**Background**

Research laboratories and robot integrators want a full-size humanoid robot: one that walks on two legs, has two arms with five-fingered hands, and works where people work, with people's tools. We are a small specialist maker and sell through dealers, who set the robot up, demonstrate it and service it. We expect to build 100 a year.

**Goals**

- Hold 3 kg in each hand with both arms stretched out level.
- Reach at least 650 mm from shoulder to fingertip.
- Stand on one leg, and hold a half squat on both legs with the knees bent 60°, while carrying both loads close to the body.
- Work for 3 h on one charge at an average draw of 500 W.
- See what its hands are doing, and the floor ahead of its feet.
- A dealer can change the battery or a hand with ordinary hand tools.

**Constraints**

- Height 1.55 to 1.95 m. Width at most 600 mm with the arms hanging.
- Mass at most 80 kg with battery.
- No voltage above 60 V DC anywhere.
- People must be able to stop it by hand on its body and from a distance, through two independent channels. A stop must bring it to a low, stable posture, and the power to its drives must be off within 3 s.
- Dealers lift it with a gantry, by two M8 eye bolts to DIN 580.
- Use is indoors, dry, on level floors, at 5 to 35 °C.
- We have an assembly hall, an electronics bench, printers for plastics, and machining and sheet-metal shops. Regular suppliers cast, forge, mould, extrude, form, weld, heat-treat, coat, cut gears, lay up composites and make circuit boards and harnesses.

## Design

**What the loads come to**

I plan for a 70 kg robot. With 6 kg in the hands that is 76 kg, or 745 N.

- One leg: the hip lies 115 mm from the middle, so hip roll sees at most 745 × 0.115 = 86 N m.
- Half squat: at 60° the knee stands 170 mm ahead of the weight. Each knee takes 373 × 0.170 = 63 N m, or 127 N m on one leg.
- Level arm: 3 kg at 0.62 m and an estimated 6.2 kg arm at 0.26 m make 34 N m at the shoulder. The elbow sees 18 N m.

**1. Roller screws drive hip pitch, knees and ankles**

A rotary drive across the knee is the obvious alternative. The size whose peak torque covers 127 N m is 106 mm long. With links on both sides it would be wider than the leg, which is 105 mm there, and its mass would swing at the knee. Instead, two 52 mm linear drives lie inside each thigh, between walls 62 mm apart, and two of 46 mm lie behind each shin.

Each thigh drive gives 2.2 kN continuously and 5.5 kN at peak. With a 2 mm lead, 2.2 kN needs 2200 × 0.002 / 2π = 0.70 N m before losses.

- **Hip pitch:** the lever is 36 mm when standing, so 79 N m. Two level, loaded arms need 34 N m a hip. The lever falls to 17 mm at 25° back and 24 mm at 100° forward, leaving 38 and 53 N m.
- **Knee:** over 145°, a direct lever on the same 84 mm stroke would shrink to 13 mm at both ends, so the drive works through a rocker and link. The effective lever is 18 mm straight, 41 mm at 60° and 21 mm fully bent. At 60° that gives 90 N m continuously and 225 N m at peak; I rate the joint lower, at 70 and 170 N m.
- **Ankle:** a single pitch drive would have to give 1.8 kN. Two of 0.9 kN share the pitch and, moving in opposition, also roll the foot. Upright they give 2 × 900 × 0.047 = 85 N m, enough for the full weight 100 mm ahead of one ankle. At full forward lean this falls to 40 N m. Roll is rated 35 N m, which holds the weight 47 mm off the ankle's middle.

**2. Hollow rotary drives turn the other joints, down to the forearm**

Only 96 mm lie between the upper arm's rotary joint and the elbow. The calf drive's housing alone is 141 mm long, so linear drives lose here. Seventeen rotary drives share one layout: frameless motor, 100:1 strain wave reducer, crossed roller bearing, brake, two encoders and driver board, round an 8 mm cable bore.

| Axis | Needs, N m | Rated / peak, N m |
|---|---|---|
| Hip roll, waist roll | 86 at the hip; 53 at the waist, with one loaded arm level to the side | 87 / 157 |
| Shoulder pitch, roll | 34 | 40 / 82 |
| Elbow, upper-arm yaw | 18 | 24 / 54 |
| Hip yaw, waist yaw | inertia only when upright | 40 / 82 |
| Forearm roll | 3 | 24 / 54 |
| Neck yaw | inertia only | 24 / 54 |

The pelvis yaw drives carry a leg or the torso, so they combine the shoulder size's motor and gears with the larger 50 × 80 × 13 mm bearing.

**3. The wrist works from the forearm**

A rotary drive at the wrist would be 66 mm across, against a 41 mm wrist. Two bought 500 N servo cylinders run down the open forearm instead. Together they pitch the hand; in opposition they yaw it.

A 3 kg load at 90 mm and the hand's own weight make 3.2 N m. The pitch lever shrinks from 15 to 6.8 mm at 60°, so each cylinder then pushes 235 N.

Each finger has a servo rated 0.6 N m. A quarter of the load, 7.4 N, at a 70 mm fingertip needs 0.52 N m. A crossed link curls the tip. The thumb has two such servos.

**4. Stopping without falling**

Locking every joint in mid-step would topple the robot. There is no room for brakes in the thigh drives either: at its shortest the hip drive spans 196 mm between pins, of which its body takes 172 and the front eye 20.

So a stop makes the robot crouch, leaning forward, until rubber buffers at hips, knees and ankles carry it. Two seconds after the press, two switches in series cut the drives and the rotary brakes close. The button on the back has two channels, each in series with a contact of a radio receiver.

**5. Energy below 60 V**

Thirteen lithium cells in series reach 54.6 V when full. Fourteen would reach 58.8 V and leave almost nothing for braking energy. A chopper and resistor take over at 57.6 V. The pack holds 48.1 V × 37 Ah = 1.78 kWh.

Two 4 mm² cores carry 30 A through the waist to a fused junction box; each arm has its own 10 A outlet. Cables pass most rotary joints through the drives' bores, but cross shoulder roll and elbow outside, and the leg feeds hang in a loop behind each hip. Calf leads pass close by the knee's axis, so they only bend.

**6. Frames and skins for 100 robots**

Castings would still need every bearing seat machined, and welding would soften the heat-treated aluminium. The limbs are therefore milled from 7075, the torso is bolted from 6061 plate, and the covers carry no structural load.

Hip and knee turn on 16 mm hardened axles in needle bearings. At the knee's peak each side carries 4.9 kN at 13 mm, which bends the axle to 4900 × 13 / 402 = 158 MPa.

**Making**

- Pelvis, thighs, shins and joint links: milled 7075, with inside corners rounded for the cutter.
- Drive housings and hubs: turned, then drilled on the mill.
- Waist plate, deck, side frames, back plate: laser-cut 6061, 4 to 10 mm thick; small holes are drilled afterwards.
- Chest, back and rear head shells: vacuum-formed ABS; faceplate in tinted polycarbonate. Their sides slope to release from the mould.
- Small covers and shell ribs: sintered PA12, which needs no tools for left and right hands.
- Soles: moulded rubber. Axles: 100Cr6, hardened and ground.
- Bought: motors, reducers, roller screws, bearings, finger servos, wrist cylinders, battery, computer, cameras and foot force sensors.

**Assembly and service**

1. Build the rotary and linear drives on the bench.
2. Fit hip drives and clevises to the pelvis, then the complete legs and their shells.
3. Add the waist drives and torso frame, then neck, arms, battery and electronics.
4. Close the torso and fit the head.

For a new battery, the back cover and chest shell come off with four screws each, and the chest camera's and the battery's cables are unplugged; six M5 screws then free the pack toward the front. A hand leaves its socket after four screws, once its cover is off and its cable unplugged.

**Check against the brief**

- Height: met, 1,750 mm, between 1,550 and 1,950. Width: met, 528 mm of at most 600.
- Mass: 70 kg estimated; to be weighed.
- Reach: met, 733 mm against 650.
- 3 kg in each level hand: the torques suffice at every joint in the path; motor heating and grip to be tested.
- One leg: hip roll has only 1 N m of continuous margin, and each kilogram of reserve supply would take 9.81 × 0.115 = 1.1 N m. If it weighs more than about 1 kg, mass must be saved elsewhere or the hip roll drives made stronger; to be tested with that supply aboard.
- Half squat: 63 N m against the knee's rating of 70 N m; heating to be tested.
- Run time: 1,780 / 500 = 3.6 h; the average draw is to be tested.
- Voltage: met at rest, 54.6 V when full. Hard braking can return more than the resistor's 57.6² / 10 = 330 W; the drivers then stop feeding back only at 60 V, which leaves nothing for their delay. That threshold must come down to 59 V before the first hard braking; whether the peak then stays within 60 V is to be tested.
- Stop: drives off after 2 s, of the 3 s allowed; the crouch and its balance are to be tested. Each channel has its own contacts and switch; the power board must also give each its own 2 s timer, which the model doesn't show.
- Vision: one camera looks ahead, another 30° down from the chest; coverage to be tested.
- Gantry: met, two M8 sockets on the deck; on a straight pull each eye bolt carries 35 kg, and DIN 580 allows 140 kg.
- Battery and hand changes: met, with hand tools.
- Room temperature from 5 to 35 °C: to be tested.
- Making 100 a year: no part needs a hard mould for plastics; not costed.

A sudden loss of supply lets the unbraked legs sink, and 70 kg can then fall on someone. Before release, a reserve supply ahead of the two stop switches, its size and mass still to be worked out, must keep the computer and the drives alive for the 2 s crouch, and the leg drivers must short their motors' windings whenever they lose power. The model still lacks this supply, the shorting of the windings and the 59 V threshold.

A crouch only a little deeper than the half squat, from about 66° at the knee, exceeds the knees' continuous rating until the buffers take over. Fully bent, each knee has a peak of 5,500 × 0.0207 = 114 N m, but weight above the ankles needs 373 × 0.31 = 116 N m. This stays open: the crouch must bring the weight ahead of the ankles, by a path still to be worked out.

I accept two weak spots. The wrist cannot use full pitch and full yaw together. The pelvis drives and their guard stand about 200 mm behind the hips.

design.py (build123d, millimetres) builds the pieces and their assembly, and ends with product, the parts list, where each made piece names the folder of its shop programs. Its other words: bodies: what moves as one, the first standing still; joins: how the copies of a body hold; joints: a tree, each at 0 in the pose drawn; after: joints that move first; loops: pins that close a linkage; couples: gears, screws, belts and cables; cables: drawn only; order: each copy with the way it comes from, and how far; show: about six seconds of the product at work; yearly: how many are made in a year; spec: the ratings, loads, sizes and flows of such a product; drives: what moves each axis; tools: tool points with their payload; balances: it walks, flies, swims or balances; tolerances: datums, sizes and fits that matter, by piece. Part 1 of 6:

FILE: design.py
"""Full-size electric biped: 17 rotary and 12 linear drives, and two hands with six drives each. x is the robot's left, y its back."""

import math
from bisect import bisect
from collections import defaultdict
from contextlib import contextmanager
from functools import cache
from itertools import accumulate
from types import SimpleNamespace as Sizes

from build123d import *


# ---------------------------------------------------------------- sizes

# Axes
LEG_X, ARM_X = 115, 211
WAIST_Z, HIP_ROLL_Z, SHOULDER_Z = 963, 913, 1387
YAW_DROP = 60  # from a roll axis of the pelvis to the output face of its yaw drive
HIP, KNEE_AXIS, ANKLE = (-15, 828), (0, 484), (-15, 95)  # y, z
ANKLE_ROLL_Z = 68
PITCH_FACE_X, ROLL_FACE_Y = 152, -43  # output faces of the shoulder's drives
ARM_YAW_Z, ELBOW, ELBOW_FACE_X, FOREARM_ROLL_Z = 1261, (-10, 1165), 37, 1044
WRIST = (-14, 855)  # x from the arm's axis, z

# Screws and fits
PITCH = {2: 0.4, 2.5: 0.45, 3: 0.5, 4: 0.7, 5: 0.8, 6: 1, 8: 1.25, 10: 1.5}
CLEAR = {2: 2.4, 2.5: 2.9, 3: 3.4, 4: 4.5, 5: 5.5, 6: 6.6, 8: 9, 10: 11}
CAP_HEAD = {2: (3.8, 1.5), 2.5: (4.5, 2), 3: (5.5, 2.5), 4: (7, 3), 5: (8.5, 4), 6: (10, 5), 8: (13, 6), 10: (16, 8)}  # ISO 4762: head, key
HAND_SINK = 6.5  # DIN 974-1 counterbore for M3
SINK = {2: 4.3, 3: 6.2, 4: 7.5, 5: 9.5, 10: 17}
TIGHT, SLIP, LASER_PLAY, LEAD = 0.02, 0.04, 0.4, 0.4  # interference, clearances of machined and of laser-cut seats, lead-in chamfer
FIRM, PIN_BOND = 0.03, 0.03  # interference of the legs' h6 pins, needle cups and bushes in reamed holes; play of a pin that is set with retaining compound
OUTPUT_DOWEL, DOWEL, DOWEL_L, DOWEL_OUT, DOWEL_PLAY, DOWEL_BOND = 4, 3, 8, 3, 0.1, 0.05  # dowels that clock the drives and their links
WALL, FACE_T, SEAM, BOND, INSERT_D = 2.5, 2, 0.4, 0.1, 4  # of the shells
RIM_LAND = 1  # a printed rim that runs out at a slant is cut back until it is so thick
FORM_DRAFT = 0.05  # slope of the torso's sides


# Rotary drives: depths are measured from the output face
def rotary_sizes(**given):
    s = Sizes(**{"output": given["size"], "bearing_size": given["size"], "nose": given["od"], **given})
    s.bearing_end = HUB_FLANGE + s.bearing[2]
    s.cup_face = s.bearing_end + CLAMP_RING
    s.spline_face = s.cup_face + s.cup
    s.spline_end = s.spline_face + s.spline_w
    s.rotor_seat = s.spline_end + 1.3
    s.stack_face = s.spline_end + 8
    s.plate_face = s.stack_face + s.stack + 4.2
    s.board_face = s.plate_face + 13
    s.length = s.board_face + 7.6
    s.flange_end = NOSE + s.flange_t
    s.gear_line, s.motor_line = s.spline_face - 7, s.spline_end + 4
    s.leads = max(s.stator / 2 - 5.6, 22.4)
    s.outputs = circle_of(s.out_pcd, 6)
    s.mounts = circle_of(s.mount_pcd, s.mount_n, s.mount_first)
    s.cup_screws = circle_of(s.cup_pcd, s.cup_n, 180 / s.cup_n)
    s.ties = circle_of(s.tie_pcd, 6, 30)
    s.output_dowel, s.mount_dowel, s.spline_dowel = polar(s.out_pcd / 2, 30), polar(s.mount_pcd / 2, s.dowel_at), (s.tie_pcd / 2, 0)
    return s


def polar(radius, angle, centre=(0, 0)):
    return centre[0] + radius * math.cos(math.radians(angle)), centre[1] + radius * math.sin(math.radians(angle))


def circle_of(pcd, count, first=0, centre=(0, 0)):
    return [polar(pcd / 2, first + 360 * k / count, centre) for k in range(count)]


HUB_FLANGE, CLAMP_RING, NOSE, SPIGOT, CUP_BORE, RING_LINE = 6.5, 2, 4.5, 16, 14, (1.1, 0.4)
TUBE, CABLE_BORE, SHAFT, SHAFT_BORE, SHAFT_FLAT, ROTOR_BEARING = 10, 8, 15, 11, 6.9, (15, 24, 5)
ROTOR_SEAT = ROTOR_BEARING[1] - 0.01  # the middle of the ISO fit M6
FLOATING_BEARING, WAVE_SPRING = (15, 21, 4), (18.6, 20.8, 1)  # the rear bearing slides in its seat; the spring behind it is 2 high when free
NIP, PILOT_L, V_RING, TUBE_BUSH = 0.1, 3.2, (16, 4.5), (12, 2.6, 1)  # the hub is this much shorter than its bearing; the rear plate's pilot; the last: diameter, length and lip
RETAINER, RETAINER_GROOVE = (1.65, 0.53), (24.8, 0.6)  # the ring behind the fixed bearing: wall and thickness; its groove: diameter and width
END_WINDING, BRAKE_D, BOARD_D, BOARD_T, BOARD_BORE = 3.2, 42, 56, 1.6, 11
BOARD_SCREWS, PLUG_R, MOTOR_PLUG_R, PLUG_PITCH, CODE_TRACK = circle_of(48, 3, 60), 21.8, 21.4, 2, 11
PHASE_LEAD, PHASE_SLOT, PHASE_NOTCH, MOTOR_PLUG_AT = 1.1, (6.4, 15), 5, 120  # two leads of 0.35 mm2 a phase; their slot in the rear plate, and its depth in the smallest motor housing
RATIO, CELLS, THERMISTOR_LEAD = 100, 13, 0.8  # the last: a flat pair
BUS_VOLTS = round(3.7 * CELLS, 1)
ROTARY_SIZES = {
    17: dict(size=17, od=66, flange=80, flange_t=4, mount_pcd=73, mount_n=6, mount_first=0, dowel_at=90, mount_m=3, bearing=(30, 55, 10), hub=44, out_pcd=36, out_m=4, nut=57, cup=12, teeth=43.2, spline=60, spline_w=6.5,
             cup_pcd=23, cup_n=6, cup_m=4, tie_pcd=54, tie_m=3, tie_l=40, stator=46, gap=33, rotor_bore=24, stack=10, rated=24, peak=54, brake=0.6, bearing_grams=(52, 68), grams=(70, 32, 42, 75, 26)),
    20: dict(size=20, od=78, flange=92, flange_t=4, mount_pcd=85, mount_n=8, mount_first=22.5, dowel_at=0, mount_m=3, bearing=(40, 65, 10), hub=54, out_pcd=46, out_m=4, nut=67, cup=13, teeth=50.8, spline=70, spline_w=7.5,
             cup_pcd=27, cup_n=8, cup_m=4, tie_pcd=63, tie_m=3, tie_l=45, stator=56, gap=40, rotor_bore=30, stack=14, rated=40, peak=82, brake=0.6, bearing_grams=(67, 93), grams=(105, 45, 70, 150, 52)),
    25: dict(size=25, od=94, flange=118, flange_t=5, mount_pcd=110, mount_n=12, mount_first=0, dowel_at=15, mount_m=4, bearing=(50, 80, 13), hub=66, out_pcd=57, out_m=5, nut=82, cup=24, teeth=63.5, spline=85, spline_w=10,
             cup_pcd=32, cup_n=8, cup_m=5, tie_pcd=76, tie_m=4, tie_l=50, stator=68, gap=49, rotor_bore=38, stack=18, rated=87, peak=157, brake=1, bearing_grams=(120, 160), grams=(190, 90, 135, 270, 95)),
}
ROTARY = {size: rotary_sizes(**given) for size, given in ROTARY_SIZES.items()}
# A leg or the torso hangs on each yaw drive of the pelvis, so these have the motor and gears of size 20 behind the output bearing of size 25; the drum is 3 longer and its foot 8 wider for it
HEAVY = rotary_sizes(**{**ROTARY_SIZES[20], **{key: ROTARY_SIZES[25][key] for key in ("bearing", "hub", "out_pcd", "nut")}, "output": "20H", "bearing_size": 25, "nose": 86, "flange": 100, "mount_pcd": 93})


# Linear drives: lengths are measured from the rear rod end's centre
def linear_sizes(**given):
    s = Sizes(**given)
    s.rear = s.eye_l + 17
    s.front = s.rear + s.housing
    s.end = s.front + 15
    s.lugs = circle_of(s.od + 1, 4, 45)
    s.lug_d = s.od + 8
    s.stack_face = s.rear + 20
    s.step = s.stack_face + s.stack + 2
    s.encoder_lead, s.motor_lead = (s.stator / 2 - 11, 0), (s.stator / 2 - 1.9, 0)
    s.flats, s.guide = s.rod - 2, s.rod + 4
    s.board_screws = circle_of(s.stator - 9.5, 2, 90)
    return s


SCREW_LEAD, ROLLERS, LUG_L, GUIDE_L, SLEEVE = 2, 22, 12, 8, (3, 5.2, 6)  # the last: bore, hole and length of the cables' rubber sleeves
MOTOR_LEAD, LEAD_SLOT = 3.5, 4.4
HEX_NUT = {"ISO4035": {6: (10, 3), 10: (16, 5)}, "ISO7040": {6: (10, 5.2)}}  # across flats, height
BALL_SPIGOT = (10, 12)  # a calf drive's balls stand in reamed holes on these
LINEAR = {
    "Thigh": linear_sizes(od=52, slim=52, housing=120, stator=48, gap=33, stack=70, nut=25, nut_bore=20, rod=14, main=(25, 42, 9), tail=(25, 37, 7), eye_m=10, eye_l=20, eye_d=26, eye_w=10, ball=19, ball_w=13.9, neck=12.8, foot=12.8, rod_l=126,
                          thread_l=13, rated=2200, peak=5500, tail_bearing=6805, bearing_grams=(16, 28), rod_end_grams=(25, 16), grams=(535, 160, 190, 175)),
    "Calf": linear_sizes(od=46, slim=44.4, housing=141, stator=42, gap=27, stack=36, nut=20, nut_bore=16, rod=11, main=(20, 37, 9), tail=(20, 32, 7), eye_m=6, eye_l=16, eye_d=20, eye_w=5.5, ball=15, ball_w=16, neck=8.4, foot=12.4, rod_l=203,
                         thread_l=11, rated=900, peak=2200, tail_bearing=6804, bearing_grams=(13, 24), rod_end_grams=(9, 17), grams=(230, 55, 135, 170)),
}

KNEE_ROD_L = 132  # the knee works at the long end of the thigh drive's stroke, the hip at the short end

# Pelvis
SEAT_Y, DISC_D, DISC_T, PELVIS_LOBE = 60, 100, 10, 59  # the roll drives' output faces
PELVIS_FRONT, PELVIS_BACK = SEAT_Y - DISC_T + 0.5, SEAT_Y + NOSE
CRADLE_FLOOR = -33  # below the roll axis
DISC_THREADS = ((-17, 43), (17, 43))
IMU_Z, IMU_SCREWS, IMU_LEAD_HOLE = 902, ((-21, 902), (21, 902)), 4.2
JUNCTION_SCREWS = ((-40, 899), (40, 899))
GUARD_T, GUARD_LOBE, GUARD_LIFT, CLIP_LIFT, GUARD_CLIP = 3, 54, 30, 15, 8  # a plate on the roll drives' covers guards their cables, and clips under it hold them
GUARD_POSTS, CLIP_POSTS = [(x, y) for x in (-25, 25) for y in (-30, 30)], ((32, -12), (-32, -12))  # on each of those covers

# Legs: y, z of the pins of the linkages
HIP_LEVER, HIP_ANCHOR = (20, 798), (12, 590)
KNEE_ANCHOR, ROCKER_PIVOT, ROCKER_TIP, KNEE_LEVER = (-52, 770), (-2, 521), (-40, 564), (-22, 513)
CALF_TOP, CALF_BOTTOM = (25, 12, 412), (15, 33, 88)  # x of the face that the ball seats on, y, z
THIGH_IN, THIGH_OUT, HIP_LUG, THRUST_RING, CLEVIS_HALF, SHIN_HALF = 31, 43, 22, 6, 16, 25
MAIN_PIN, LINK_PIN, ANKLE_PIN, NEEDLE = 16, 10, 12, (16, 22, 12)
AXLE_L, AXLE_GROOVE, THRUST_D, THRUST_SEAT = 86, (13, 5.3, 0.5), 26, 1  # a set screw stands in the groove of each hip and knee axle
HIP_STOP, HIP_BUFFER, HIP_STOPS_AT, STOP_LIP_Y = (-18, 798), (16, 32), -27, -47  # a sleeved pin in the thigh meets the clevis 2 degrees past each end of the range
KNEE_BUFFERS, KNEE_BUFFER, KNEE_BUFFER_Y = ((-12, 454.5), (12, 454.5)), (14, 8), 13.5  # they meet the rocker's hub just past the full bend
ANCHOR_PIN_L, THRUST_PLAY, GROMMET = 40, 0.2, (18, 14, 1.5, 21, 2)  # the last: hole, bore, panel, flange and its thickness
CLIP_W, CLIP_T, CLIP_LEGS = 10, 1.2, 2.6
HIP_CLIP, KNEE_CLIP, CALF_CLIP, SHIN_CLIP = (5, 5, 776), (7, 0, 560), (7, 1.5, 429), (3, -5, 246)  # size of a P-clip and the place of its screw
BUSH_FLANGE, FORK_PLAY = 1, 0.3  # of the flanged bushes, and their end play in each fork
BUSHED = BUSH_FLANGE + FORK_PLAY / 2  # from a face that a bush sits on to the face across from it
EYE_FORK, LEVER_HALF, LINK_OUT, ROCKER_OUT, ROCKER_HUB, LINK_R = 7, 6.5, 14, 22, THIGH_IN - BUSHED, 8.5  # half widths: the fork of a rod end, the shin's lever
THIGH_BOARDS, THIGH_BOARD_X, THIGH_POCKET_X, LEG_BOARD_BORE, LEG_PADS_R = ((-14, 718), (-14, 652)), 38, 35, 14, 24.5
TAIL_PITCH, LEG_PLUGS = 6, {"encoder": polar(22, 240), "CAN in": (0.8, 13.5), "CAN out": (-8.6, 13.5)}  # on a leg driver board
LEG_TAILS = {"in": (polar(LEG_PADS_R - 0.6, 113.5), 16.5, 2), "motor": ((LEG_PADS_R, -TAIL_PITCH), 90, 3), "out": (polar(LEG_PADS_R - 0.6, 126.5), 223.5, 2)}  # its soldered tails: first pad, direction, cores
THIGH_SEAM_Y, THIGH_SCREWS = -15, {"front": ((-28, 765), (-28, 607)), "rear": ((-2, 765), (-2, 607), (8, 507))}
KNEE_SCREWS = ((-24, 412), (-20, 436))
KNEE_EDGE = ((41, 549, 22), (50, 490), (50, 390))
KNEE_RIM = ((-70, 543), (-56.5, 513.5, 20), (-44, 505, 25), (-30, 502))  # y, z of the cover's upper rim
LEG_CREASE = ((390, 21, -44), (431, 22.5, -60), (484, 24.5, -73.5), (552, 27, -79.5), (642, 34.5, -83.5), (720, 40, -79.5), (790, 42, -73))  # z, x, y: the bevelled edge of the panel down the front of knee and thigh
LEG_PANEL, PANEL_BEVEL, PANEL_SIDE = 1.2, 4, 10
SHIN_TOP, SHIN_BOTTOM, SHIN_WIDEST, SHIN_BACK = (400, 30, -52), (106, 22, -48.5), -19, -18.5  # z, half width, y of the front
CROSS_HALF, ANKLE_FORK, ANKLE_ROOF = 10, 12, 113
ANKLE_BUFFER, ANKLE_BUFFER_Y, ANKLE_STOPS_AT = (11, 14, 4), -33, 57  # a pad in the roof of the shin's fork meets a nose on the cross 2 degrees past the full forward lean
SOLE_T, FOOT_PLATE_T, SENSOR_D, SENSOR_T = 9, 7, 56, 16
FOOT_FLOOR = SOLE_T + FOOT_PLATE_T
SENSOR_SCREWS, SENSOR_DOWELS = circle_of(46, 4, 45, (0, ANKLE[0])), circle_of(46, 2, 0, (0, ANKLE[0]))
FOOT_SCREWS = ((-28, 24), (28, 24), (-26, -105), (26, -105))
SOLE_GROOVES = (-30, -15, 0, 15, 30)
WELT_Z, TOE_CAP_Y, FOOT_SEAM = 19, -150, (1, 0.6)  # seams round the foot and behind its toe cap: width, depth

# Torso
WAIST_FACE = WAIST_Z + YAW_DROP
FLOOR_Z, FLOOR_T, DECK_Z, DECK_T, FRAME_X, FRAME_T = 1039, 8, 1438, 8, 92, 10
FLOOR_TOP, NECK_Z = FLOOR_Z + FLOOR_T, DECK_Z + DECK_T + ROTARY[17].flange_end
FLOOR_SCREWS, DECK_SCREWS = (-44, -12, 20), (-36, 36)  # y along the side frames' edges
HOIST_SOCKETS, HOIST_SOCKET = ((-104, 20), (104, 20)), (17, 20)  # each takes a DIN 580 M8 eye bolt, ring 36, for the gantry or a tether; across flats, height
DUMP_RESISTOR, DUMP_AT, DUMP_SCREWS = (50, 16, 16, 29), (0, -44), ((-19.8, -10.7), (19.8, 10.7))  # length, width, height, over the feet; it stands on the waist plate
FUSE_LUG = 0.8  # of the thermal fuse on it
RECEIVER, RECEIVER_SCREWS = (-38, 16, 1302, 1338, 20), ((-44, 1331), (22, 1331))  # the remote stop's, outside the right side frame: front, back, bottom, top, depth
BACK_Y, BACK_T, BACK_SCREWS = 30, 4, (1066, 1150, 1230, 1316)
BATTERY = (90, -68, 1070, 1306)  # half width, front, bottom, top
BATTERY_SCREWS = [(x, z) for x in (-80, 80) for z in (1112, 1200, 1266)]
COMPUTER_Z, COMPUTER_SCREWS = 1255, [(x, 1255 + z) for x in (-60, 60) for z in (-42, 42)]
POWER_BOARD, POWER_Z, POWER_LIFT = (140, 90), 1150, 7
POWER_HOLES = [(x, y) for x in (-65, 65) for y in (-40, 40)]
FANS, FAN_PITCH = ((-36, 56), (36, 56)), 32
RIB_Z, RIB_T = {"lower": 1090, "upper": 1290}, 12
RIB_FRONT_X, RIB_REAR_X, RIB_FOOT = 109, 84, 6.5
COLLAR_SCREWS, STOP_Z, STOP_Y, SPEAKER_Z = ((-62, 0), (62, 0)), 1416, 78, 1410
PANEL_Y, POWER_BUTTON, CHARGE_SOCKET, SERVICE_SOCKET = 79, (-40, 1420), (40, 1420), (-34, 62, 1459)
TORSO_END, NECK_SEAM, HEAD_FLOOR, FACE_Y, CAMERA_Z, CHEST_CAMERA_Z = 159, 1536, 1541, -12, 1655, 1241
NAPE_Y, NAPE_Z, HEAD_LIP = 14, 1600, 6  # edges of the head's rear shell
NAPE_SCREWS, NAPE_LUG = ((-52, 1613), (52, 1613)), (4, 10)  # x, z; front and back of the lugs that they pass
POST_SCREWS, HEAD_SCREWS, CAMERA_SCREWS = circle_of(20, 4, 45), ((-22, -24), (22, -24), (-12, -38), (12, -38)), ((-20, 0), (20, 0))
BRACKET_T, BRACKET_BEND, BRACKET_Y, BRACKET_END, BRACKET_HALF = 3, 4, -52, 20, 28
COLLAR_EDGE = ((56, 1388, 34), (86, 1482), (86, 1560))
HEM = ((42, 1020, 30), (116, 1041, 10), (134, 1069.5, 10), (170, 1069.5))
ARCH = ((68, 1259, 36), (88, 1134, 1.6), (84.2, 1133.5, 1.6), (64, 1223, 26))  # its tails end round
CHIN = ((44, 1551, 50), (68, 1574, 30), (90, 1620))
CHIN_LIP, CHIN_LEDGE = ((-72, 1568), (-62, 1570.5), (FACE_Y - HEAD_LIP, 1601)), ((-70, 1553), (-62, 1554), (-37, 1565.3, 70), (FACE_Y + 0.2, 1567))  # y, z of the rims behind the faceplate and under the light strip
BACK_VENTS, SPEAKER_Y = (1330, 1341, 1352), -74
USB_SHELL, USB_GRIP, USB_AT = (8.25, 2.4, 6.65), (12, 6.4, 22), (30, 0, 11.5)  # a USB-C plug (IEC 62680-1-3), and the mouth of its socket in the camera's end
CAMERA_BACK, CAMERA_TILT, STRAP_T, STRAP_SCREWS = (-77.5, 1252), 30, 2, ((-36, 0), (36, 0))  # the chest's camera looks down at the hands and the floor

# Arms
SHOULDER_PLATE_X, SHOULDER_SLOT, ARM_SEAM = -44, (-42.5, 35.5), 1264
SHELL_SCREW_Y, UPPER_FLAT, FOREARM_FLAT, CUFF_TOP, CUFF_END, CUFF_FLOOR = 7, 41, 39, 1033, 1003, 1028
CAP_SCREWS = ((-48, -14), (-48, 10))
RING_T, LINK_T = 10, 7
BICEPS_RIM = (40, ELBOW[0], ELBOW[1] - 5)  # radius, y and z of the arch over the elbow
WRIST_TOP, WRIST_SPREAD, WRIST_BALL_W, WRIST_LEVER_X, WRIST_EAR = 1010, 23, 13, 1, 5
WRIST_BARS, WRIST_HALF, WRIST_CHEEK, WRIST_EYE, WRIST_ROOF = 9, 10.5, 7.5, 7, 881.5  # half depths of the frame's bars and of the cross; the fork's cheeks, the radius of its eyes and the height of its roof
WRIST_CABLE, HAND_CABLE, SLIT_SLEEVE = (-8, 0), (-11, 0), (3, 8.4, 6)  # the last: bore, hole and length
WRIST_BUSH, HAND_BUSH, HAND_WASHER, WRIST_STUD = (8, 10, 8), (14, 16, 15), (6.4, 18, 1.6), 5
WRIST_FRAME_SCREWS, WRIST_FRAME_DOWELS, DRIVER_WAY = [(x, y) for x in (-23, 23) for y in (-17, 17)], ((-26, 0), (26, 0)), 4.4

# Hands: x from the arm's axis, outward
RING_D, RING_BORE, MOUNT_Z, RING_Z, SOCKET_Z, SOCKET_END, SOCKET_SCREWS_Z = 41, 26, 837, 831, 825, 806, 812
HAND_SCREWS, HAND_DOWELS = circle_of(32, 4, 45), circle_of(32, 2, 90)
PALM_SPIGOT, PALM_BORE, PALM_TOP, PALM_T = (35.5, 817), (12, 2.5, 3), SOCKET_END - SEAM, 6  # diameter and top; diameter, x and y of the way for the hand's plug
FINGERS = ("index", "middle", "ring", "little")
KNUCKLE_X, KNUCKLES = 7, ((-28.5, 730), (-9.5, 727), (9.5, 730), (28.5, 744))  # y, z
THUMB_ROOT, THUMB_SWING, THUMB_KNUCKLE, THUMB_DROOP = (-34, 794), 50, (44, -18), 8
SERVO_L, SERVO_NOSE, SERVO_HALF, SERVO_BODY = 33, 9.5, 5, (-11, 9, 8.5)  # the last: faces toward the palm and the back of the hand, and half width
SERVO_HOLES = [(y, z) for z in (16.5, 29.5) for y in (-4.5, 4.5)]
FINGER_MIDDLE, FINGER_BASE_PIN, FINGER_TIP_PIN, FINGER_HALF = (-3, -36), (-7.5, -3.5), (1.8, -33.5), 8.5  # x, z from the knuckle
HAND_BOARD, HAND_BOARD_X, HAND_BOARD_Z, HAND_BOARD_HOLES, HAND_POST = (38, 20), 3, 774.5, ((-15, 0), (15, 0)), 10  # it lies in the back of the hand, and the posts that hold it carry the cover
HAND_PLUGS = {"index": (-14.2, -6.9), "middle": (-4.7, -6.9), "ring": (4.7, -6.9), "little": (14.2, -6.9), "thumb swing": (14.2, 6.9), "thumb": (-14.2, 6.9)}  # on that board
THUMB_BASE = ((-9, -9, 7, 14), (-5, -9, 10, 17.5), (1, -9, 11.5, 18.5), (8, -9, 12.2, 18.7), (14, -9.5, 12.3, 19), (15.5, -10.5, 11.7, 17.9), (17.5, -11, 12.2, 18), (19.5, -12.3, 11.5, 16.4), (21.5, -12.8, 12, 16.5),
              (23.5, -14.2, 11.3, 14.9), (25.5, -14.7, 11.8, 15), (27.5, -16, 11.2, 13.5), (29.5, -16.5, 11.7, 13.7), (31, -17.2, 11.2, 12.8))

# Hexagon standoffs: thread, across flats, height, stud, depth of the tapped hole
STANDOFFS = {"Hoist socket": (8, *HOIST_SOCKET, DECK_T - 0.5, 15), "Hand post": (3, 5.5, HAND_POST, 6, 7), "Guard post": (4, 7, GUARD_LIFT, 8, 10), "Clip post": (4, 7, CLIP_LIFT, 8, 10)}

# Skins: rows of (z, x0, x1, y0, y1, fullness), x from the limb's own axis and outward on the left side
HEAD = ((1528, -52, 52, -58, 54, 2.1), (1538, -55, 55, -69, 57, 2.2), (1552, -60, 60, -79, 61, 2.3), (1569, -65, 65, -86, 68, 2.4), (1601, -74, 74, -92, 82, 2.4), (1634, -79, 79, -95, 93, 2.4),
        (1660, -80, 80, -95, 96, 2.4), (1685, -77, 77, -90, 93, 2.4), (1715, -67, 67, -77, 80, 2.3), (1731, -55, 55, -62, 65, 2.2), (1743, -37, 37, -41, 44, 2.1), (1748, -21, 21, -23, 25, 2), (1750, -5, 5, -5, 6, 2))
TORSO = ((1005, -108, 108, -80, 78, 3.2), (1030, -120, 120, -94, 90, 3.3), (1056, -124, 124, -99, 95, 3.4), (1130, -126, 126, -102, 99, 3.4), (1210, -131, 131, -103, 101, 3.3), (1276, -138, 138, -103, 101, 3.1),
         (1309, -144, 144, -102, 100, 2.9), (1326, -154, 154, -101, 99, 2.7), (1343, -170, 170, -99, 97, 2.5), (1387, -185, 185, -93, 92, 2.4), (1420, -179, 179, -84, 85, 2.3), (1448, -162, 162, -73, 75, 2.2),
         (1460, -134, 134, -67, 69, 2.1), (1471, -103, 103, -61, 64, 2.1), (1487, -73, 73, -55, 58, 2.1), (1504, -59, 59, -52, 55, 2), (1520, -54, 54, -52, 54, 2), (1548, -55, 55, -56, 56, 2))
UPPER_ARM = ((1250, -50, 50, -47, 47, 2.4), (1264, -50, 50, -47, 47, 2.4), (1300, -51, 50, -50, 48, 2.7), (1322, -50, 52, -54, 51, 3.2), (1342, -48, 53, -58, 55, 4), (1365, -48, 53, -59, 57, 4.6), (1387, -48, 52, -59, 57, 4.6),
             (1402, -45, 49, -58, 56, 4.6), (1415, -39, 42, -56, 55, 4.4), (1426, -28, 31, -52, 52, 4), (1432, -17, 19, -46, 47, 3.4), (1435, -6, 7, -34, 35, 2.6))
BICEPS = ((1155, -52, 52, -36, 44, 3.2), (1190, -52, 52, -38, 46, 3.2), (1225, -50, 50, -41, 47, 2.8), (1262, -50, 50, -47, 47, 2.4), (1275, -50, 50, -48, 47, 2.4))
FOREARM = ((990, -35, 35, -35, 35, 2), (1003, -36, 36, -36, 36, 2), (1034, -41, 41, -41, 41, 2), (1049, -44, 44, -44, 44, 2.1), (1081, -48, 48, -44, 45, 2.4), (1114, -51, 51, -47, 44, 2.9), (1140, -52, 52, -53, 41, 3.6),
           (1165, -50, 50, -57, 37, 4.2), (1185, -49, 49, -52, 32, 4.2), (1198, -47, 47, -43, 23, 4), (1207, -42, 42, -30, 10, 3.4), (1211, -32, 32, -19, -1, 2.8))
THIGH = ((440, -50, 50, -66, 42, 3.8), (496, -52, 53, -74, 46, 3.8), (545, -55, 55, -81, 52, 3.5), (594, -60, 58, -87, 57, 3.1), (642, -65, 61, -89, 61, 2.8), (691, -68, 64, -89, 63, 2.6), (740, -71, 65, -87, 62, 2.5),
         (775, -71, 67, -84, 60, 2.5), (810, -68, 68, -78, 56, 2.7), (837, -66, 68, -73, 52, 2.9), (865, -60, 68, -66, 48, 3))
KNEE = ((388, -29, 29, -46, 20, 3.4), (400, -32, 32, -51, 22, 3.5), (431, -38, 38, -62, 28, 3.6), (455, -44, 44, -69, 34, 3.7), (484, -48, 48, -75, 40, 3.7), (520, -51, 51, -79, 46, 3.6), (562, -54, 54, -82, 50, 3.5))
FOOT = ((4, -50, 50, -186, 64, 3.2), (14, -50, 50, -186, 64, 3.2), (25, -49, 50, -184, 64, 3.2), (33, -47, 48, -170, 63, 3), (41, -44, 45, -138, 62, 2.9), (58, -39, 37, -99, 58, 2.8), (74, -33, 28, -73, 50, 2.8),
        (82, -28, 23, -65, 42, 2.8), (86, -18, 14, -57, 30, 2.6))
HAND = ((730, -14, 19, -41.5, 41.5, 7), (762, -14, 19.5, -41.5, 41.5, 7), (778, -14, 19.5, -41, 41.5, 7), (790, -14, 19.5, -36, 36, 6), (800, -14, 19.5, -29, 26, 5), (812, -14, 19, -24, 16, 4))
SHOULDER_CAP = ((-56, -42, 32, -20, 64, 5), (-30, -42, 32, -20, 59, 5), (-5, -42, 32, -20, 54, 5), (14, -42, 32, -20, 48, 5))  # along x: x, y0, y1, z0, z1, fullness


# ---------------------------------------------------------------- sketches and features

ADD, CUT, KEEP = Mode.ADD, Mode.SUBTRACT, Mode.INTERSECT
PLANES = {"x": Plane.YZ, "y": Plane.XZ, "z": Plane.XY}
WAYS = {"+x": (1, 0, 0), "-x": (-1, 0, 0), "+y": (0, 1, 0), "-y": (0, -1, 0), "+z": (0, 0, 1), "-z": (0, 0, -1)}


def closed(corners):
    """A face from corners (way in, middle of the arc or None, way out), joined by lines."""
    edges = []
    for (start, middle, end), following in zip(corners, corners[1:] + corners[:1]):
        if middle is not None:
            edges.append(Edge.make_three_point_arc(start, middle, end))
        if (following[0] - end).length > 1e-6:
            edges.append(Edge.make_line(end, following[0]))
    return Face(Wire(edges))


def figure(*points):
    """A polygon; a third number rounds that corner."""
    spots, corners = [Vector(p[0], p[1]) for p in points], []
    for k, p in enumerate(points):
        here = spots[k]
        if len(p) == 2 or not p[2]:
            corners.append((here, None, here))
            continue
        a, b = (spots[k - 1] - here).normalized(), (spots[(k + 1) % len(spots)] - here).normalized()
        half = math.acos(a.dot(b)) / 2
        corners.append((here + a * (p[2] / math.tan(half)), here + (a + b).normalized() * (p[2] / math.sin(half) - p[2]), here + b * (p[2] / math.tan(half))))
    return closed(corners)


def belt(*wheels):
    """The outline that a belt takes anticlockwise round circles (u, v, radius); a negative radius is a hollow, 0 a corner."""
    headings = [math.atan2(b[1] - a[1], b[0] - a[0]) - math.asin((b[2] - a[2]) / math.dist(a[:2], b[:2])) for a, b in zip(wheels, wheels[1:] + wheels[:1])]
    corners = []
    for k, (u, v, r) in enumerate(wheels):
        start, end = headings[k - 1], headings[k]
        sweep = (end - start) % math.tau if r > 0 else -((start - end) % math.tau)
        on = [Vector(u + r * math.sin(t), v - r * math.cos(t)) for t in (start, start + sweep / 2, end)]
        corners.append((on[0], on[1] if r else None, on[2]))
    return closed(corners)


def mirrored(*half):
    """The points of a symmetric outline, from those of its right half."""
    return [*half, *((-p[0], *p[1:]) for p in reversed(half) if p[0])]


def disc(radius, u=0, v=0):
    return Face(Wire.make_circle(radius, Plane((u, v, 0))))


def oblong(u0, u1, v0, v1, radius=0):
    return figure((u0, v0, radius), (u1, v0, radius), (u1, v1, radius), (u0, v1, radius))


def blended(radius, *sketches):
    """The sketches as one, with the inside corners of its outline rounded."""
    faces = [face if face.normal_at().Z > 0 else -face for face in sketches]
    whole = faces[0].fuse(*faces[1:]).face()
    corners = []
    for vertex in whole.outer_wire().vertices():
        here = Vector(vertex)
        a, b = (edge.tangent_at(0) if (edge.position_at(0) - here).length < 1e-4 else -edge.tangent_at(1) for edge in whole.edges() if min((Vector(v) - here).length for v in edge.vertices()) < 1e-4)
        if a.dot(b) > -0.999 and not whole.is_inside(here + (a + b).normalized() * 0.05):
            corners.append(vertex)
    return whole.fillet_2d(radius, corners)


def slab(axis, start, end, sketch):
    """The sketch (y, z along x; x, z along y; x, y along z) drawn out between two places on the axis."""
    way = Vector(WAYS["+" + axis])
    return Solid.extrude((PLANES[axis] * sketch).translate(way * start), way * (end - start))


def prism(axis, start, end, sketch, mode=ADD):
    way = Vector(WAYS["+" + axis])
    extrude((PLANES[axis] * sketch).translate(way * start), amount=end - start, dir=way, mode=mode)


def turned(profile, mode=ADD):
    """Revolves (diameter, z) or (diameter, z, corner radius) about z."""
    revolve(Plane.XZ * figure(*((p[0] / 2, *p[1:]) for p in profile)), Axis.Z, mode=mode)


def spot(axis, level, u, v):
    return {"x": (level, u, v), "y": (u, level, v), "z": (u, v, level)}[axis]


def holes(way, level, places, *steps):
    """Holes that go in along `way` from the face at `level`; each step is (diameter, depth from that face)."""
    add([Solid.make_cylinder(d / 2, depth, Plane(spot(way[1], level, *p), z_dir=WAYS[way])) for p in places for d, depth in steps], mode=CUT)


def bores(way, level, places, diameter, depth, both=False):
    """Reamed or bored holes with a lead-in chamfer; `both` puts one at the far end too."""
    holes(way, level, places, (diameter, depth))
    ahead = Vector(WAYS[way])
    mouths = [(Vector(spot(way[1], level, *p)) + ahead * far, ahead * sense) for p in places for far, sense in ((0, 1), (depth, -1))[:1 + both]]
    add([Solid.make_cone(diameter / 2 + LEAD, diameter / 2, LEAD, Plane(origin, z_dir=inward)) for origin, inward in mouths], mode=CUT)


def tapped(size, depth):
    """The steps of a blind thread: the thread at its major diameter, and the tap drill three pitches deeper."""
    return (size, depth), (round(size - PITCH[size], 2), depth + 3 * PITCH[size])


def section(row, draft=0, count=28):
    """Points at even steps round a row (z, x0, x1, y0, y1, n), from the middle of its back; n: 2 an ellipse, 3 full, 5 nearly square. `draft` slopes its sides away from the seam."""
    z, x0, x1, y0, y1, n = row
    turns = [math.tau * k / 720 for k in range(721)]
    reach = [(abs(math.sin(t)) ** n + abs(math.cos(t)) ** n) ** (-1 / n) for t in turns]
    fine = [((x0 + x1) / 2 - (x1 - x0) / 2 * r * math.sin(t), (y0 + y1) / 2 + (y1 - y0) / 2 * r * math.cos(t)) for t, r in zip(turns, reach)]
    fine = [(x * (1 - draft * abs(y) / x1), y) for x, y in fine] if draft else fine
    run = [0, *accumulate(math.dist(a, b) for a, b in zip(fine, fine[1:]))]
    found = [(bisect(run, s := run[-1] * k / count) - 1, s) for k in range(count)]
    return [Vector(*(a + (b - a) * (s - run[i]) / (run[i + 1] - run[i]) for a, b in zip(fine[i], fine[i + 1])), z) for i, s in found]


def even(rows, pace):
    """Rows at even steps, on curves that pass through the given ones and never overshoot them."""
    steps = [math.hypot(b[0] - a[0], max(abs(v - u) for u, v in zip(a[1:5], b[1:5]))) for a, b in zip(rows, rows[1:])]
    rates = [[(v - u) / h for u, v in zip(a, b)] for a, b, h in zip(rows, rows[1:], steps)]
    slopes = [rates[0], *([2 * p * q / (p + q) if p * q > 0 else 0 for p, q in zip(a, b)] for a, b in zip(rates, rates[1:])), rates[-1]]
    out, count = [], max(round(sum(steps) / pace), 8)
    for i in range(count):
        s, k = i * sum(steps) / (count - 1), 0
        while k < len(steps) - 1 and s > steps[k]:
            s, k = s - steps[k], k + 1
        t, h = s / steps[k], steps[k]
        out.append([(1 + 2 * t) * (1 - t) ** 2 * a + t * (1 - t) ** 2 * h * p + t * t * (3 - 2 * t) * b + t * t * (t - 1) * h * q for a, b, p, q in zip(rows[k], rows[k + 1], slopes[k], slopes[k + 1])])
    return out


@cache
def skin(rows, wall=0, pace=18):
    """A smooth solid through rows (z, x0, x1, y0, y1, n), or the room that lies `wall` inside it."""
    grid, wires = [section(row, FORM_DRAFT * (rows is TORSO)) for row in even(rows, pace)], []
    for i, ring in enumerate(grid):
        below, above = grid[max(i - 1, 0)], grid[min(i + 1, len(grid) - 1)]
        points = [p - (ring[(k + 1) % len(ring)] - ring[k - 1]).cross(above[k] - below[k]).normalized() * wall for k, p in enumerate(ring)]
        if i in (0, len(grid) - 1):
            points = [Vector(p.X, p.Y, sum(q.Z for q in points) / len(points)) for p in points]
        wires.append(Wire([Edge.make_spline(points, periodic=True, parameters=list(range(len(points) + 1)))]))
    return Solid.make_loft(wires)


# ---------------------------------------------------------------- standard parts

def tube(inner, outer, start, end, lead=0):
    """The profile of a ring between two heights, with its outer edges broken."""
    rim = [(outer - 2 * lead, start), (outer, start + lead), (outer, end - lead), (outer - 2 * lead, end)] if lead else [(outer, start), (outer, end)]
    return [(inner, start), *rim, (inner, end)]


def make_ring(inner, outer, width, lead=0):
    with BuildPart() as ring:
        turned(tube(inner, outer, 0, width, lead))
    return ring.part


def make_screw(kind, size, length):
    """ISO4762 cap, ISO7380 button or ISO10642 countersunk screw."""
    head, key = CAP_HEAD[size] if kind == "ISO4762" else (1.9 * size if kind == "ISO7380" else 2.24 * size, 2)
    shank = [(0, -length), (size - 1.4 * PITCH[size], -length), (size, -length + 0.7 * PITCH[size])]
    top = {"ISO4762": size, "ISO7380": 0.55 * size, "ISO10642": 0}[kind]
    crown = {"ISO4762": [(size, 0), (head, 0), (head, top)], "ISO7380": [(size, 0), (head, 0), (head, 0.3), (0.55 * head, top)], "ISO10642": [(size, -0.62 * size), (head, 0)]}[kind]
    with BuildPart() as screw:
        turned([*shank, *crown, (0, top)])
        prism("z", top - 0.4 * size, top, figure(*circle_of(key / math.cos(math.pi / 6), 6)), CUT)
    return screw.part


def make_set_screw(size, length):
    """ISO4026."""
    with BuildPart() as screw:
        turned([(0, -length), (size - 1.2, -length), (size, 0.6 - length), (size, 0), (0, 0)])
        prism("z", -3, 0, figure(*circle_of(size / 2 / math.cos(math.pi / 6), 6)), CUT)
    return screw.part


def make_bearing_inner(bore, outer, width):
    return make_ring(bore, bore + 0.32 * (outer - bore), width)


def make_bearing_outer(bore, outer, width):
    """The outer ring, with the balls and shields."""
    race, shoulder = bore + 0.32 * (outer - bore) + 0.1, outer - 0.3 * (outer - bore)
    with BuildPart() as ring:
        turned([(race, 0.4), (shoulder, 0.4), *tube(shoulder, outer, 0, width, 0.3), (shoulder, width - 0.4), (race, width - 0.4)])
    return ring.part


def make_flanged_bush(bore):
    """ISO 3547 flanged bush, 7 long, oversize as sold; its flange lies on z = 0."""
    with BuildPart() as bush:
        turned([(bore + SLIP, -6), (bore + 1.6, -6), (bore + 2 + FIRM, -5.5), (bore + 2 + FIRM, 0), (bore + 8, 0), (bore + 8, BUSH_FLANGE), (bore + SLIP, BUSH_FLANGE)])
    return bush.part


def make_plain_bush(bore, outer, length):
    """ISO 3547 steel-backed bush."""
    return make_ring(bore + SLIP, outer, length, 0.3)


def make_nut(kind, size):
    """ISO4035 thin nut or ISO7040 nylon-insert nut."""
    flats, height = HEX_NUT[kind][size]
    corners = flats / math.cos(math.pi / 6)
    with BuildPart() as nut:
        turned([(size, 0), (flats - 0.1, 0), (corners + 0.1, 0.1 * size), (corners + 0.1, height - 0.1 * size), (flats - 0.1, height), (size, height)])
        prism("z", 0, height, figure(*circle_of(corners, 6, 30)), KEEP)
        if kind == "ISO7040":
            turned([(size, height), (0.94 * flats, height), (0.94 * flats, height + 0.18 * size), (0.8 * flats, height + 0.3 * size), (size, height + 0.3 * size)])
    return nut.part


def make_standoff(size, flats, height, stud, depth):
    """A hexagon standoff with a threaded stud below z = 0 and a tapped hole in its top."""
    with BuildPart() as standoff:
        prism("z", 0, height, figure(*circle_of(flats / math.cos(math.pi / 6), 6)))
        turned([(0, -stud), (size - 1, -stud), (size, 0.5 - stud), (size, 0), (0, 0)])
        holes("-z", height, [(0, 0)], (size, depth))
    return standoff.part


def make_grommet():
    """The panel's outer face lies on z = 0."""
    hole, bore, panel, flange, lip = GROMMET
    with BuildPart() as grommet:
        with Locations((0, 0, lip / 2), (0, 0, -panel - lip / 2)):
            Cylinder(flange / 2, lip)
        fillet(grommet.edges(), 0.4 * lip)
        with Locations((0, 0, -panel / 2)):
            Cylinder(hole / 2, panel)
        holes("-z", lip, [(0, 0)], (bore, panel + 2 * lip))
        fillet(grommet.edges().filter_by(GeomType.CIRCLE).filter_by(lambda edge: abs(edge.radius - bore / 2) < 0.01), 0.2 * lip)
    return grommet.part


def clip_centre(size):
    """Where a P-clip holds its cable: from the screw, and above the face."""
    return size / 2 + 8, size / 2 + CLIP_T


def make_p_clip(size):
    """It lies on z = 0 with its screw on +x; the cable runs along y."""
    far, high = clip_centre(size)
    loop, bend, upper, end = high - CLIP_T / 2, 1 + CLIP_T / 2, CLIP_LEGS - CLIP_T / 2, far + CLIP_W / 2
    fall = math.degrees(math.asin((high - upper - bend) / (loop + bend)))
    knee = polar(loop + bend, fall)[0]
    with BuildPart() as band:
        with BuildLine(Plane.XZ) as path:
            Line((end, CLIP_T / 2), (0, CLIP_T / 2))
            CenterArc((0, high), loop, -90, -270 - fall)
            CenterArc((knee, upper + bend), bend, 180 - fall, 90 + fall)
            Line((knee, upper), (end, upper))
        with BuildSketch(Plane((end, 0, CLIP_T / 2), x_dir=(0, 1, 0), z_dir=(-1, 0, 0))):
            Rectangle(CLIP_W, CLIP_T)
        sweep(path=path.line)
        holes("+z", -1, [(far, 0)], (4.4, 6))
        fillet(band.edges().filter_by(Axis.Z).group_by(Axis.X)[-1], 0.4 * CLIP_W)
    return band.part


def make_pin(diameter, length):
    return make_ring(0, diameter, length, min(0.08 * diameter, 0.6))


# ---------------------------------------------------------------- rotary drives

def sunk(profile):
    """From depths behind the output face to heights."""
    return [(p[0], -p[1]) for p in profile]


def ring_line(diameter, depth):
    """One of the fine grooves round a drum."""
    width, deep = RING_LINE
    return [(diameter, depth), (diameter - 2 * deep, depth), (diameter - 2 * deep, depth + width), (diameter, depth + width)]


def gear_housing_profile(s):
    seat, end, cup = s.bearing[1], s.spline_face + s.spline_w / 2 - 0.1, s.teeth + 3
    shoulder = [(s.nose, s.bearing_end + 1.5), (s.nose - 2, s.bearing_end + 2.5), (s.od - 0.4, s.bearing_end + 2.5)] if s.nose > s.od else [(s.od, 20), (s.od - 0.4, 21)]
    room = [(cup, s.cup_face + 0.6), (s.hub + 1, s.cup_face + 0.6), (s.hub + 1, s.bearing_end)] if s.nose > s.od else [(cup, s.bearing_end)]  # for the inner ring and its clamp
    return sunk([(s.nut, 1), (s.nose - 2 * LEAD, 1), (s.nose, 1 + LEAD), (s.nose, NOSE), (s.flange, NOSE), (s.flange, s.flange_end), (s.nose, s.flange_end), *shoulder, *ring_line(s.od - 0.4, s.gear_line),
                 (s.od - 0.4, end - LEAD), (s.od - 1.2, end), (s.spline + 2 * LEAD, end), (s.spline, end - LEAD), (s.spline, s.spline_face), (cup, s.spline_face), *room, (seat, s.bearing_end),
                 (seat, HUB_FLANGE + 1.6), (s.nut, HUB_FLANGE + 0.6)])


def make_gear_housing(s):
    with BuildPart() as housing:
        turned(gear_housing_profile(s))
        holes("-z", -NOSE, s.mounts, (CLEAR[s.mount_m], s.flange_t))
        holes("+z", -s.spline_face, s.ties, *tapped(s.tie_m, 9))
        holes("+z", -s.spline_face, [s.spline_dowel], (DOWEL + DOWEL_BOND, DOWEL_L - DOWEL_OUT))
        holes("-z", -NOSE, [s.mount_dowel], (DOWEL - TIGHT, s.flange_t))
    return housing.part


def ring_nut_profile(s):
    return sunk([(s.hub + 1, 1.2), (s.nut - 1.4, 1.2), (s.nut, 1.9), (s.nut, HUB_FLANGE - 0.7), (s.nut - 1.4, HUB_FLANGE), (s.hub + 6, HUB_FLANGE), (s.hub + 6, 3.5), (s.hub + 1, 3.5)])


def make_ring_nut(s):
    with BuildPart() as nut:
        turned(ring_nut_profile(s))
        holes("-z", -1.2, circle_of(s.hub + 6, 4), (2.2, 1.3))  # for a face spanner
    return nut.part


def make_lip_seal(s):
    """As it is sold: tight in the ring nut, and with its lip 0.3 into the hub."""
    with BuildPart() as seal:
        turned(sunk([(s.hub + 6.2, 3.5), (s.hub + 6.2, 6.3), (s.hub + 4.6, 6.3), (s.hub + 4.6, 4.3), (s.hub + 2.6, 4.3), (s.hub + 0.4, 6), (s.hub - 0.6, 5.6), (s.hub + 1.6, 3.5)]))
    return seal.part


def output_hub_profile(s):
    seat, face, end = s.bearing[0], s.bearing_end - NIP, s.cup_face + 3
    return sunk([(CABLE_BORE, -3), (SPIGOT - SLIP - 2 * LEAD, -3), (SPIGOT - SLIP, LEAD - 3), (SPIGOT - SLIP, 0), (s.hub - 2 * LEAD, 0), (s.hub, LEAD), (s.hub, HUB_FLANGE), (seat, HUB_FLANGE), (seat, face - LEAD), (seat - 2 * LEAD, face),
                 (CUP_BORE - SLIP, face), (CUP_BORE - SLIP, end - LEAD), (CUP_BORE - SLIP - 2 * LEAD, end), (TUBE + 0.6, end), (TUBE + SLIP, end - 0.3), (TUBE + SLIP, end - 10), (CABLE_BORE, end - 10)])


def make_output_hub(s):
    with BuildPart() as hub:
        turned(output_hub_profile(s))
        holes("-z", 0, s.outputs, (s.out_m, HUB_FLANGE))
        holes("-z", 0, [s.output_dowel], (OUTPUT_DOWEL - TIGHT, HUB_FLANGE))
        holes("+z", NIP - s.bearing_end, s.cup_screws, *tapped(s.cup_m, 8.4))
    return hub.part


def make_clamp_ring(s):
    with BuildPart() as ring:
        turned(sunk(tube(CUP_BORE + 0.3, s.bearing[0] + 7, s.bearing_end, s.cup_face)))
        holes("+z", -s.cup_face, s.cup_screws, (CLEAR[s.cup_m], CLAMP_RING))
    return ring.part

def make_crossed_roller_inner(s):
    with BuildPart() as ring:
        turned(sunk(tube(s.bearing[0], s.hub - 3, HUB_FLANGE, s.bearing_end)))
    return ring.part


def make_crossed_roller_outer(s):
    """The outer ring, with the rollers."""
    with BuildPart() as ring:
        turned(sunk([(s.hub - 2.9, HUB_FLANGE + 1), (s.hub + 1, HUB_FLANGE + 1), *tube(s.hub + 1, s.bearing[1], HUB_FLANGE, s.bearing_end, 0.3), (s.hub + 1, s.bearing_end - 1), (s.hub - 2.9, s.bearing_end - 1)]))
    return ring.part


def make_circular_spline(s):
    with BuildPart() as ring:
        turned(sunk(tube(s.teeth + 0.1, s.spline, s.spline_face, s.spline_end, 0.3)))
        holes("+z", -s.spline_end, s.ties, (CLEAR[s.tie_m], s.spline_w))
        holes("+z", -s.spline_end, [s.spline_dowel], (DOWEL + DOWEL_BOND, s.spline_w))
    return ring.part


def make_flexspline(s):
    boss, face = s.cup_pcd + 2 * s.cup_m + 1, s.cup_face
    with BuildPart() as cup:
        turned(sunk([(CUP_BORE, face), (boss, face), (boss, face + 1), (s.teeth - 3, face + 1), (s.teeth - 0.4, face + 2.3), (s.teeth - 0.4, s.spline_end), (s.teeth - 1.8, s.spline_end), (s.teeth - 1.8, face + 2.7),
                     (s.teeth - 3.8, face + 1.7), (boss, face + 1.7), (boss, face + 3), (CUP_BORE, face + 3)]))
        holes("-z", -face, s.cup_screws, (CLEAR[s.cup_m], 3))
    return cup.part


def shaft_flat(play=0):
    """What lies beyond the flat that the rotor shaft has at each end."""
    return oblong(SHAFT_FLAT + play / 2, SHAFT / 2 + 1, -4, 4)


def make_wave_generator(s):
    with BuildPart() as plug:
        turned(sunk([*tube(SHAFT + SLIP, s.teeth - 2.2, s.spline_face, s.spline_end - 0.2)[:-1], (s.teeth - 5, s.spline_end - 0.2), (s.teeth - 5, s.spline_end - 2), (s.teeth - 10, s.spline_end - 2), (s.teeth - 10, s.spline_end - 0.2),
                     (SHAFT + 3, s.spline_end - 0.2), (SHAFT + 3, s.rotor_seat), (SHAFT + SLIP, s.rotor_seat)]))
        prism("z", -s.rotor_seat, -s.spline_face, shaft_flat(SLIP) & disc(SHAFT / 2 + 1))
    return plug.part


def retainer_groove(s):
    """It lies right behind the fixed bearing: its diameter and the depths of its walls."""
    return RETAINER_GROOVE[0], s.rotor_seat + ROTOR_BEARING[2], s.rotor_seat + ROTOR_BEARING[2] + RETAINER_GROOVE[1]


def motor_housing_profile(s):
    start, face, seat, (groove, near, far) = s.spline_face + s.spline_w / 2 + 0.1, s.spline_end, ROTOR_SEAT, retainer_groove(s)
    return sunk([(s.spline + 2 * LEAD, start), (s.od - 1.2, start), (s.od - 0.4, start + LEAD), *ring_line(s.od - 0.4, s.motor_line), (s.od - 0.4, s.plate_face - LEAD), (s.od - 1.2, s.plate_face),
                 (s.stator + 2 * LEAD, s.plate_face), (s.stator + SLIP, s.plate_face - LEAD),
                 (s.stator + SLIP, s.stack_face), (s.stator - 2, s.stack_face), (s.stator - 2, s.stack_face - 0.2), (seat + 0.4, s.stack_face - 0.2), (seat, s.stack_face - 0.4), (seat, far), (groove, far), (groove, near), (seat, near),
                 (seat, s.rotor_seat), (seat - 2.6, s.rotor_seat), (seat - 2.6, face + 0.3), (s.teeth + 2, face + 0.3), (s.teeth + 2, face), (s.spline, face), (s.spline, start + LEAD)])


def winding_floor(s):
    return s.stack_face - END_WINDING - 0.6


def phase_slot(s):
    """The way of the motor's and the thermistor's leads past the rear plate."""
    width, length = PHASE_SLOT
    return Rot(0, 0, MOTOR_PLUG_AT) * belt(*((s.leads, side * (length - width) / 2, width / 2) for side in (1, -1)))


def make_motor_housing(s):
    with BuildPart() as housing:
        turned(motor_housing_profile(s))
        turned(sunk(tube(ROTOR_BEARING[1] + 4, s.stator - 2, winding_floor(s), s.stack_face)), CUT)  # room for the end winding
        if s is SMALL:  # here the slot lies over the wall
            prism("z", -s.plate_face, PHASE_NOTCH - s.plate_face, Rot(0, 0, MOTOR_PLUG_AT) * oblong(0, s.leads + PHASE_SLOT[0] / 2, -PHASE_SLOT[1] / 2, PHASE_SLOT[1] / 2, PHASE_SLOT[0] / 2), CUT)
        holes("+z", -s.plate_face, s.ties, (CLEAR[s.tie_m], s.plate_face - s.spline_end))
    return housing.part


def make_retainer():
    """A flat-wire retaining ring as it sits in its groove; the gap lets it close to the bore."""
    wall, thickness = RETAINER
    with BuildPart() as ring:
        turned(tube(RETAINER_GROOVE[0] - 2 * wall, RETAINER_GROOVE[0], 0, thickness))
        prism("z", 0, thickness, oblong(0, RETAINER_GROOVE[0], -2.5, 2.5), CUT)
    return ring.part


def make_stator(outer, gap, stack, winding):
    with BuildPart() as stator:
        turned([(gap, 0), (gap + 1, 0), (gap + 1, -winding, 1), (outer - 4, -winding, 1), (outer - 4, 0), (outer, 0), (outer, stack), (outer - 4, stack), (outer - 4, stack + winding, 1), (gap + 1, stack + winding, 1),
                (gap + 1, stack), (gap, stack)])
    return stator.part


def rotor_shaft_profile(s):
    first, collar, last, end = s.rotor_seat + ROTOR_BEARING[2], s.stack_face + 0.1, s.plate_face - WAVE_SPRING[2] - FLOATING_BEARING[2], s.board_face - 1.6
    return sunk([(SHAFT_BORE, s.spline_face), (SHAFT - 2 * LEAD, s.spline_face), (SHAFT, s.spline_face + LEAD), (SHAFT, first), (SHAFT + 2.4, first), (SHAFT + 2.4, collar), (s.rotor_bore + 2, collar), (s.rotor_bore + 2, collar + 0.7),
                 (s.rotor_bore - SLIP, collar + 0.7), (s.rotor_bore - SLIP, last - 0.5), (SHAFT + 2.4, last - 0.5), (SHAFT + 2.4, last), (SHAFT, last), (SHAFT, end - LEAD), (SHAFT - 2 * LEAD, end), (SHAFT_BORE, end)])


def make_rotor_shaft(s):
    with BuildPart() as shaft:
        turned(rotor_shaft_profile(s))
        prism("z", -s.rotor_seat - 0.2, 0, shaft_flat(), CUT)
        prism("z", -s.length, 0.2 - s.plate_face, shaft_flat(), CUT)
    return shaft.part


def rear_plate_profile(s):
    face, seat = s.plate_face, FLOATING_BEARING[1]
    return sunk([(seat + 0.6, face - 4.3), (seat + 4, face - 4.3), (seat + 4, face - PILOT_L), (s.stator - 0.6, face - PILOT_L), (s.stator, face - PILOT_L + 0.3), (s.stator, face), (s.od - 4.1, face), (s.od - 4.1, face + 3.3),
                 (s.od - 4.9, face + 4), (BRAKE_D + 0.2, face + 4), (BRAKE_D + 0.2, face + 1), (seat - 2.6, face + 1), (seat - 2.6, face), (seat, face), (seat, face - 4)])


def make_rear_plate(s):
    with BuildPart() as plate:
        turned(rear_plate_profile(s))
        turned(sunk(tube(FLOATING_BEARING[1] + 4, s.stator - 3.4, s.plate_face - 5, s.plate_face - 0.4)), CUT)  # room for the end winding
        holes("+z", -s.plate_face - 4, s.ties, (CLEAR[s.tie_m], 4))
        holes("+z", -s.plate_face - 4, BOARD_SCREWS, (3, 4 + PILOT_L))
        prism("z", -s.plate_face - 4, PILOT_L - s.plate_face, phase_slot(s), CUT)
        if s is SMALL:  # these holes would nick its pilot
            holes("+z", -s.plate_face, BOARD_SCREWS, (6.4, PILOT_L))
    return plate.part


def make_brake_body():
    """Coil, springs and armature, with three posts that carry the driver board; z = 0 is the board's face."""
    with BuildPart() as brake:
        turned([(SHAFT + 5, 4), (BRAKE_D, 4), (BRAKE_D, 12), (SHAFT + 5, 12), (SHAFT + 5, 11.1), (BRAKE_D - 3, 11.1), (BRAKE_D - 3, 9.2), (SHAFT + 5, 9.2)])
        for post, root in zip(BOARD_SCREWS, circle_of(BRAKE_D - 1.5, 3, 60)):
            prism("z", 4, 9, belt((*post, 3), (root[0] * 0.9, root[1] * 0.9, 3)))
            prism("z", 0, 4, disc(3, *post))
        holes("+z", 0, BOARD_SCREWS, (3.2, 9))
    return brake.part


def make_brake_disc():
    """The hub, and the friction disc that slides along its splines and so takes no thrust."""
    with BuildPart() as rotor:
        turned([(SHAFT + SLIP, 3.7), (SHAFT + 4, 3.7), (SHAFT + 4, 9.5), (BRAKE_D - 4, 9.5), (BRAKE_D - 4, 10.9), (SHAFT + 2.8, 10.9), (SHAFT + 2.8, 13), (SHAFT + SLIP, 13)])
        prism("z", 3.7, 13, shaft_flat(SLIP) & disc(SHAFT / 2 + 1))
    return rotor.part


def make_driver_board():
    with BuildPart() as board:
        turned(tube(BOARD_BORE, BOARD_D, 0, BOARD_T))
        holes("+z", 0, BOARD_SCREWS, (3.2, BOARD_T))
    return board.part


def make_leg_driver_board():
    with BuildPart() as board:
        turned(tube(LEG_BOARD_BORE, BOARD_D, 0, BOARD_T))
        holes("+z", 0, BOARD_SCREWS, (3.2, BOARD_T))
        holes("+z", 0, [polar(k * TAIL_PITCH, angle, start) for start, angle, cores in LEG_TAILS.values() for k in range(cores)], (2.15, BOARD_T))
    return board.part


def make_v_ring():
    """It sits on the cable tube, and keeps the reducer's grease out of the rotor shaft; its lip is drawn 0.2 into the wave generator's face, z = 0."""
    outer, width = V_RING
    with BuildPart() as seal:
        turned([(TUBE - 0.2, 1.4), (outer - 0.6, -0.2), (outer, 0.2), (TUBE + 2, 1.8), (outer - 1.4, 1.8), (outer - 2.4, width), (TUBE - 0.2, width)])
    return seal.part


def tube_bush_profile():
    """It steadies the cable tube's free end in the cover, and its lip keeps the cables off the tube's edge; z = 0 is the cover's face."""
    outer, length, lip = TUBE_BUSH
    return [(CABLE_BORE + 1, 0), (outer + FIRM, 0), (outer + FIRM, length - 0.3), (outer - 0.6, length), (TUBE + 2 * SLIP, length), (TUBE + 2 * SLIP, lip), (CABLE_BORE, lip), (CABLE_BORE, 0.5)]


def make_tube_bush():
    with BuildPart() as bush:
        turned(tube_bush_profile())
    return bush.part


def cable_tube_length(s):
    return round(s.length - TUBE_BUSH[2] - 0.3 - (s.cup_face - 7), 1)


def drive_cover_profile(s):
    start, floor = s.plate_face + 0.2, s.board_face + BOARD_T
    return sunk([(s.od - 3.4, start), (s.od - 0.4, start), (s.od - 0.4, s.length - 1), (s.od - 2.4, s.length), (TUBE_BUSH[0], s.length), (TUBE_BUSH[0], floor), (s.od - 4, floor), (s.od - 4, start + 0.3)])


def make_drive_cover(s):
    room = belt(*(wheel for a in (60, 180, 300) for wheel in ((*polar(25.3, a - 19), 3.5), (*polar(24, a), -3.6), (*polar(25.3, a + 19), 3.5), (*polar(14.8, a + 45), 14), (*polar(14.8, a + 75), 14))))
    with BuildPart() as cover:
        turned(drive_cover_profile(s))
        prism("z", 2 - s.length, -s.board_face - BOARD_T, room, CUT)  # over the board's parts
        with PolarLocations(0, 2, MOTOR_PLUG_AT, 240):  # the motor's and the brake's plugs lie shut in, where no bus cable can reach them
            add(slab("z", 2 - s.length, -s.board_face - BOARD_T, oblong(PLUG_R - 4, BOARD_D / 2 + 2.4, -9, 9, 3.5)), mode=CUT)
        prism("z", -s.length, 3 - s.board_face, oblong(PLUG_R, s.od, -8, 8, 5.2), CUT)  # way in to the two bus plugs, one on each side of the board
        holes("+z", -s.length, BOARD_SCREWS, (CLEAR[3], 6))
        add([Solid.make_cone(3.36, 1.5, 1.86, Plane((*p, -s.length))) for p in BOARD_SCREWS], mode=CUT)
        if s is LARGE:
            holes("+z", -s.length, [*GUARD_POSTS, *CLIP_POSTS], (4, 6))
    return cover.part


# ---------------------------------------------------------------- linear drives

def lugged(s):
    """The outline of a round body with four screw lugs."""
    return blended(3.3, disc(s.od / 2), *(disc(3.4, *p) for p in s.lugs))


def linear_housing_profile(s):
    main, stack_end, step = s.main[1], s.stack_face + s.stack, [(s.od, s.step), (s.slim, s.step)] * (s.slim < s.od)
    return [(s.stator + 2 * LEAD, s.rear), (s.lug_d, s.rear), (s.lug_d, s.rear + LUG_L), (s.od, s.rear + LUG_L), *step, (s.slim, s.front - LUG_L), (s.lug_d, s.front - LUG_L), (s.lug_d, s.front), (main + 2 * LEAD, s.front), (main, s.front - LEAD),
            (main, s.front - 2 - s.main[2]), (main - 4, s.front - 2 - s.main[2]), (main - 4, s.rear + 96), (s.stator - 2, s.rear + 96), (s.stator - 2, stack_end), (s.stator + SLIP, stack_end), (s.stator + SLIP, s.rear + LEAD)]


def make_linear_housing(s):
    with BuildPart() as housing:
        turned(linear_housing_profile(s))
        prism("z", s.rear, s.front, lugged(s), KEEP)
        holes("+z", s.rear, s.lugs, *tapped(3, 8.5))
        holes("-z", s.front, s.lugs, *tapped(3, 8.5))
    return housing.part
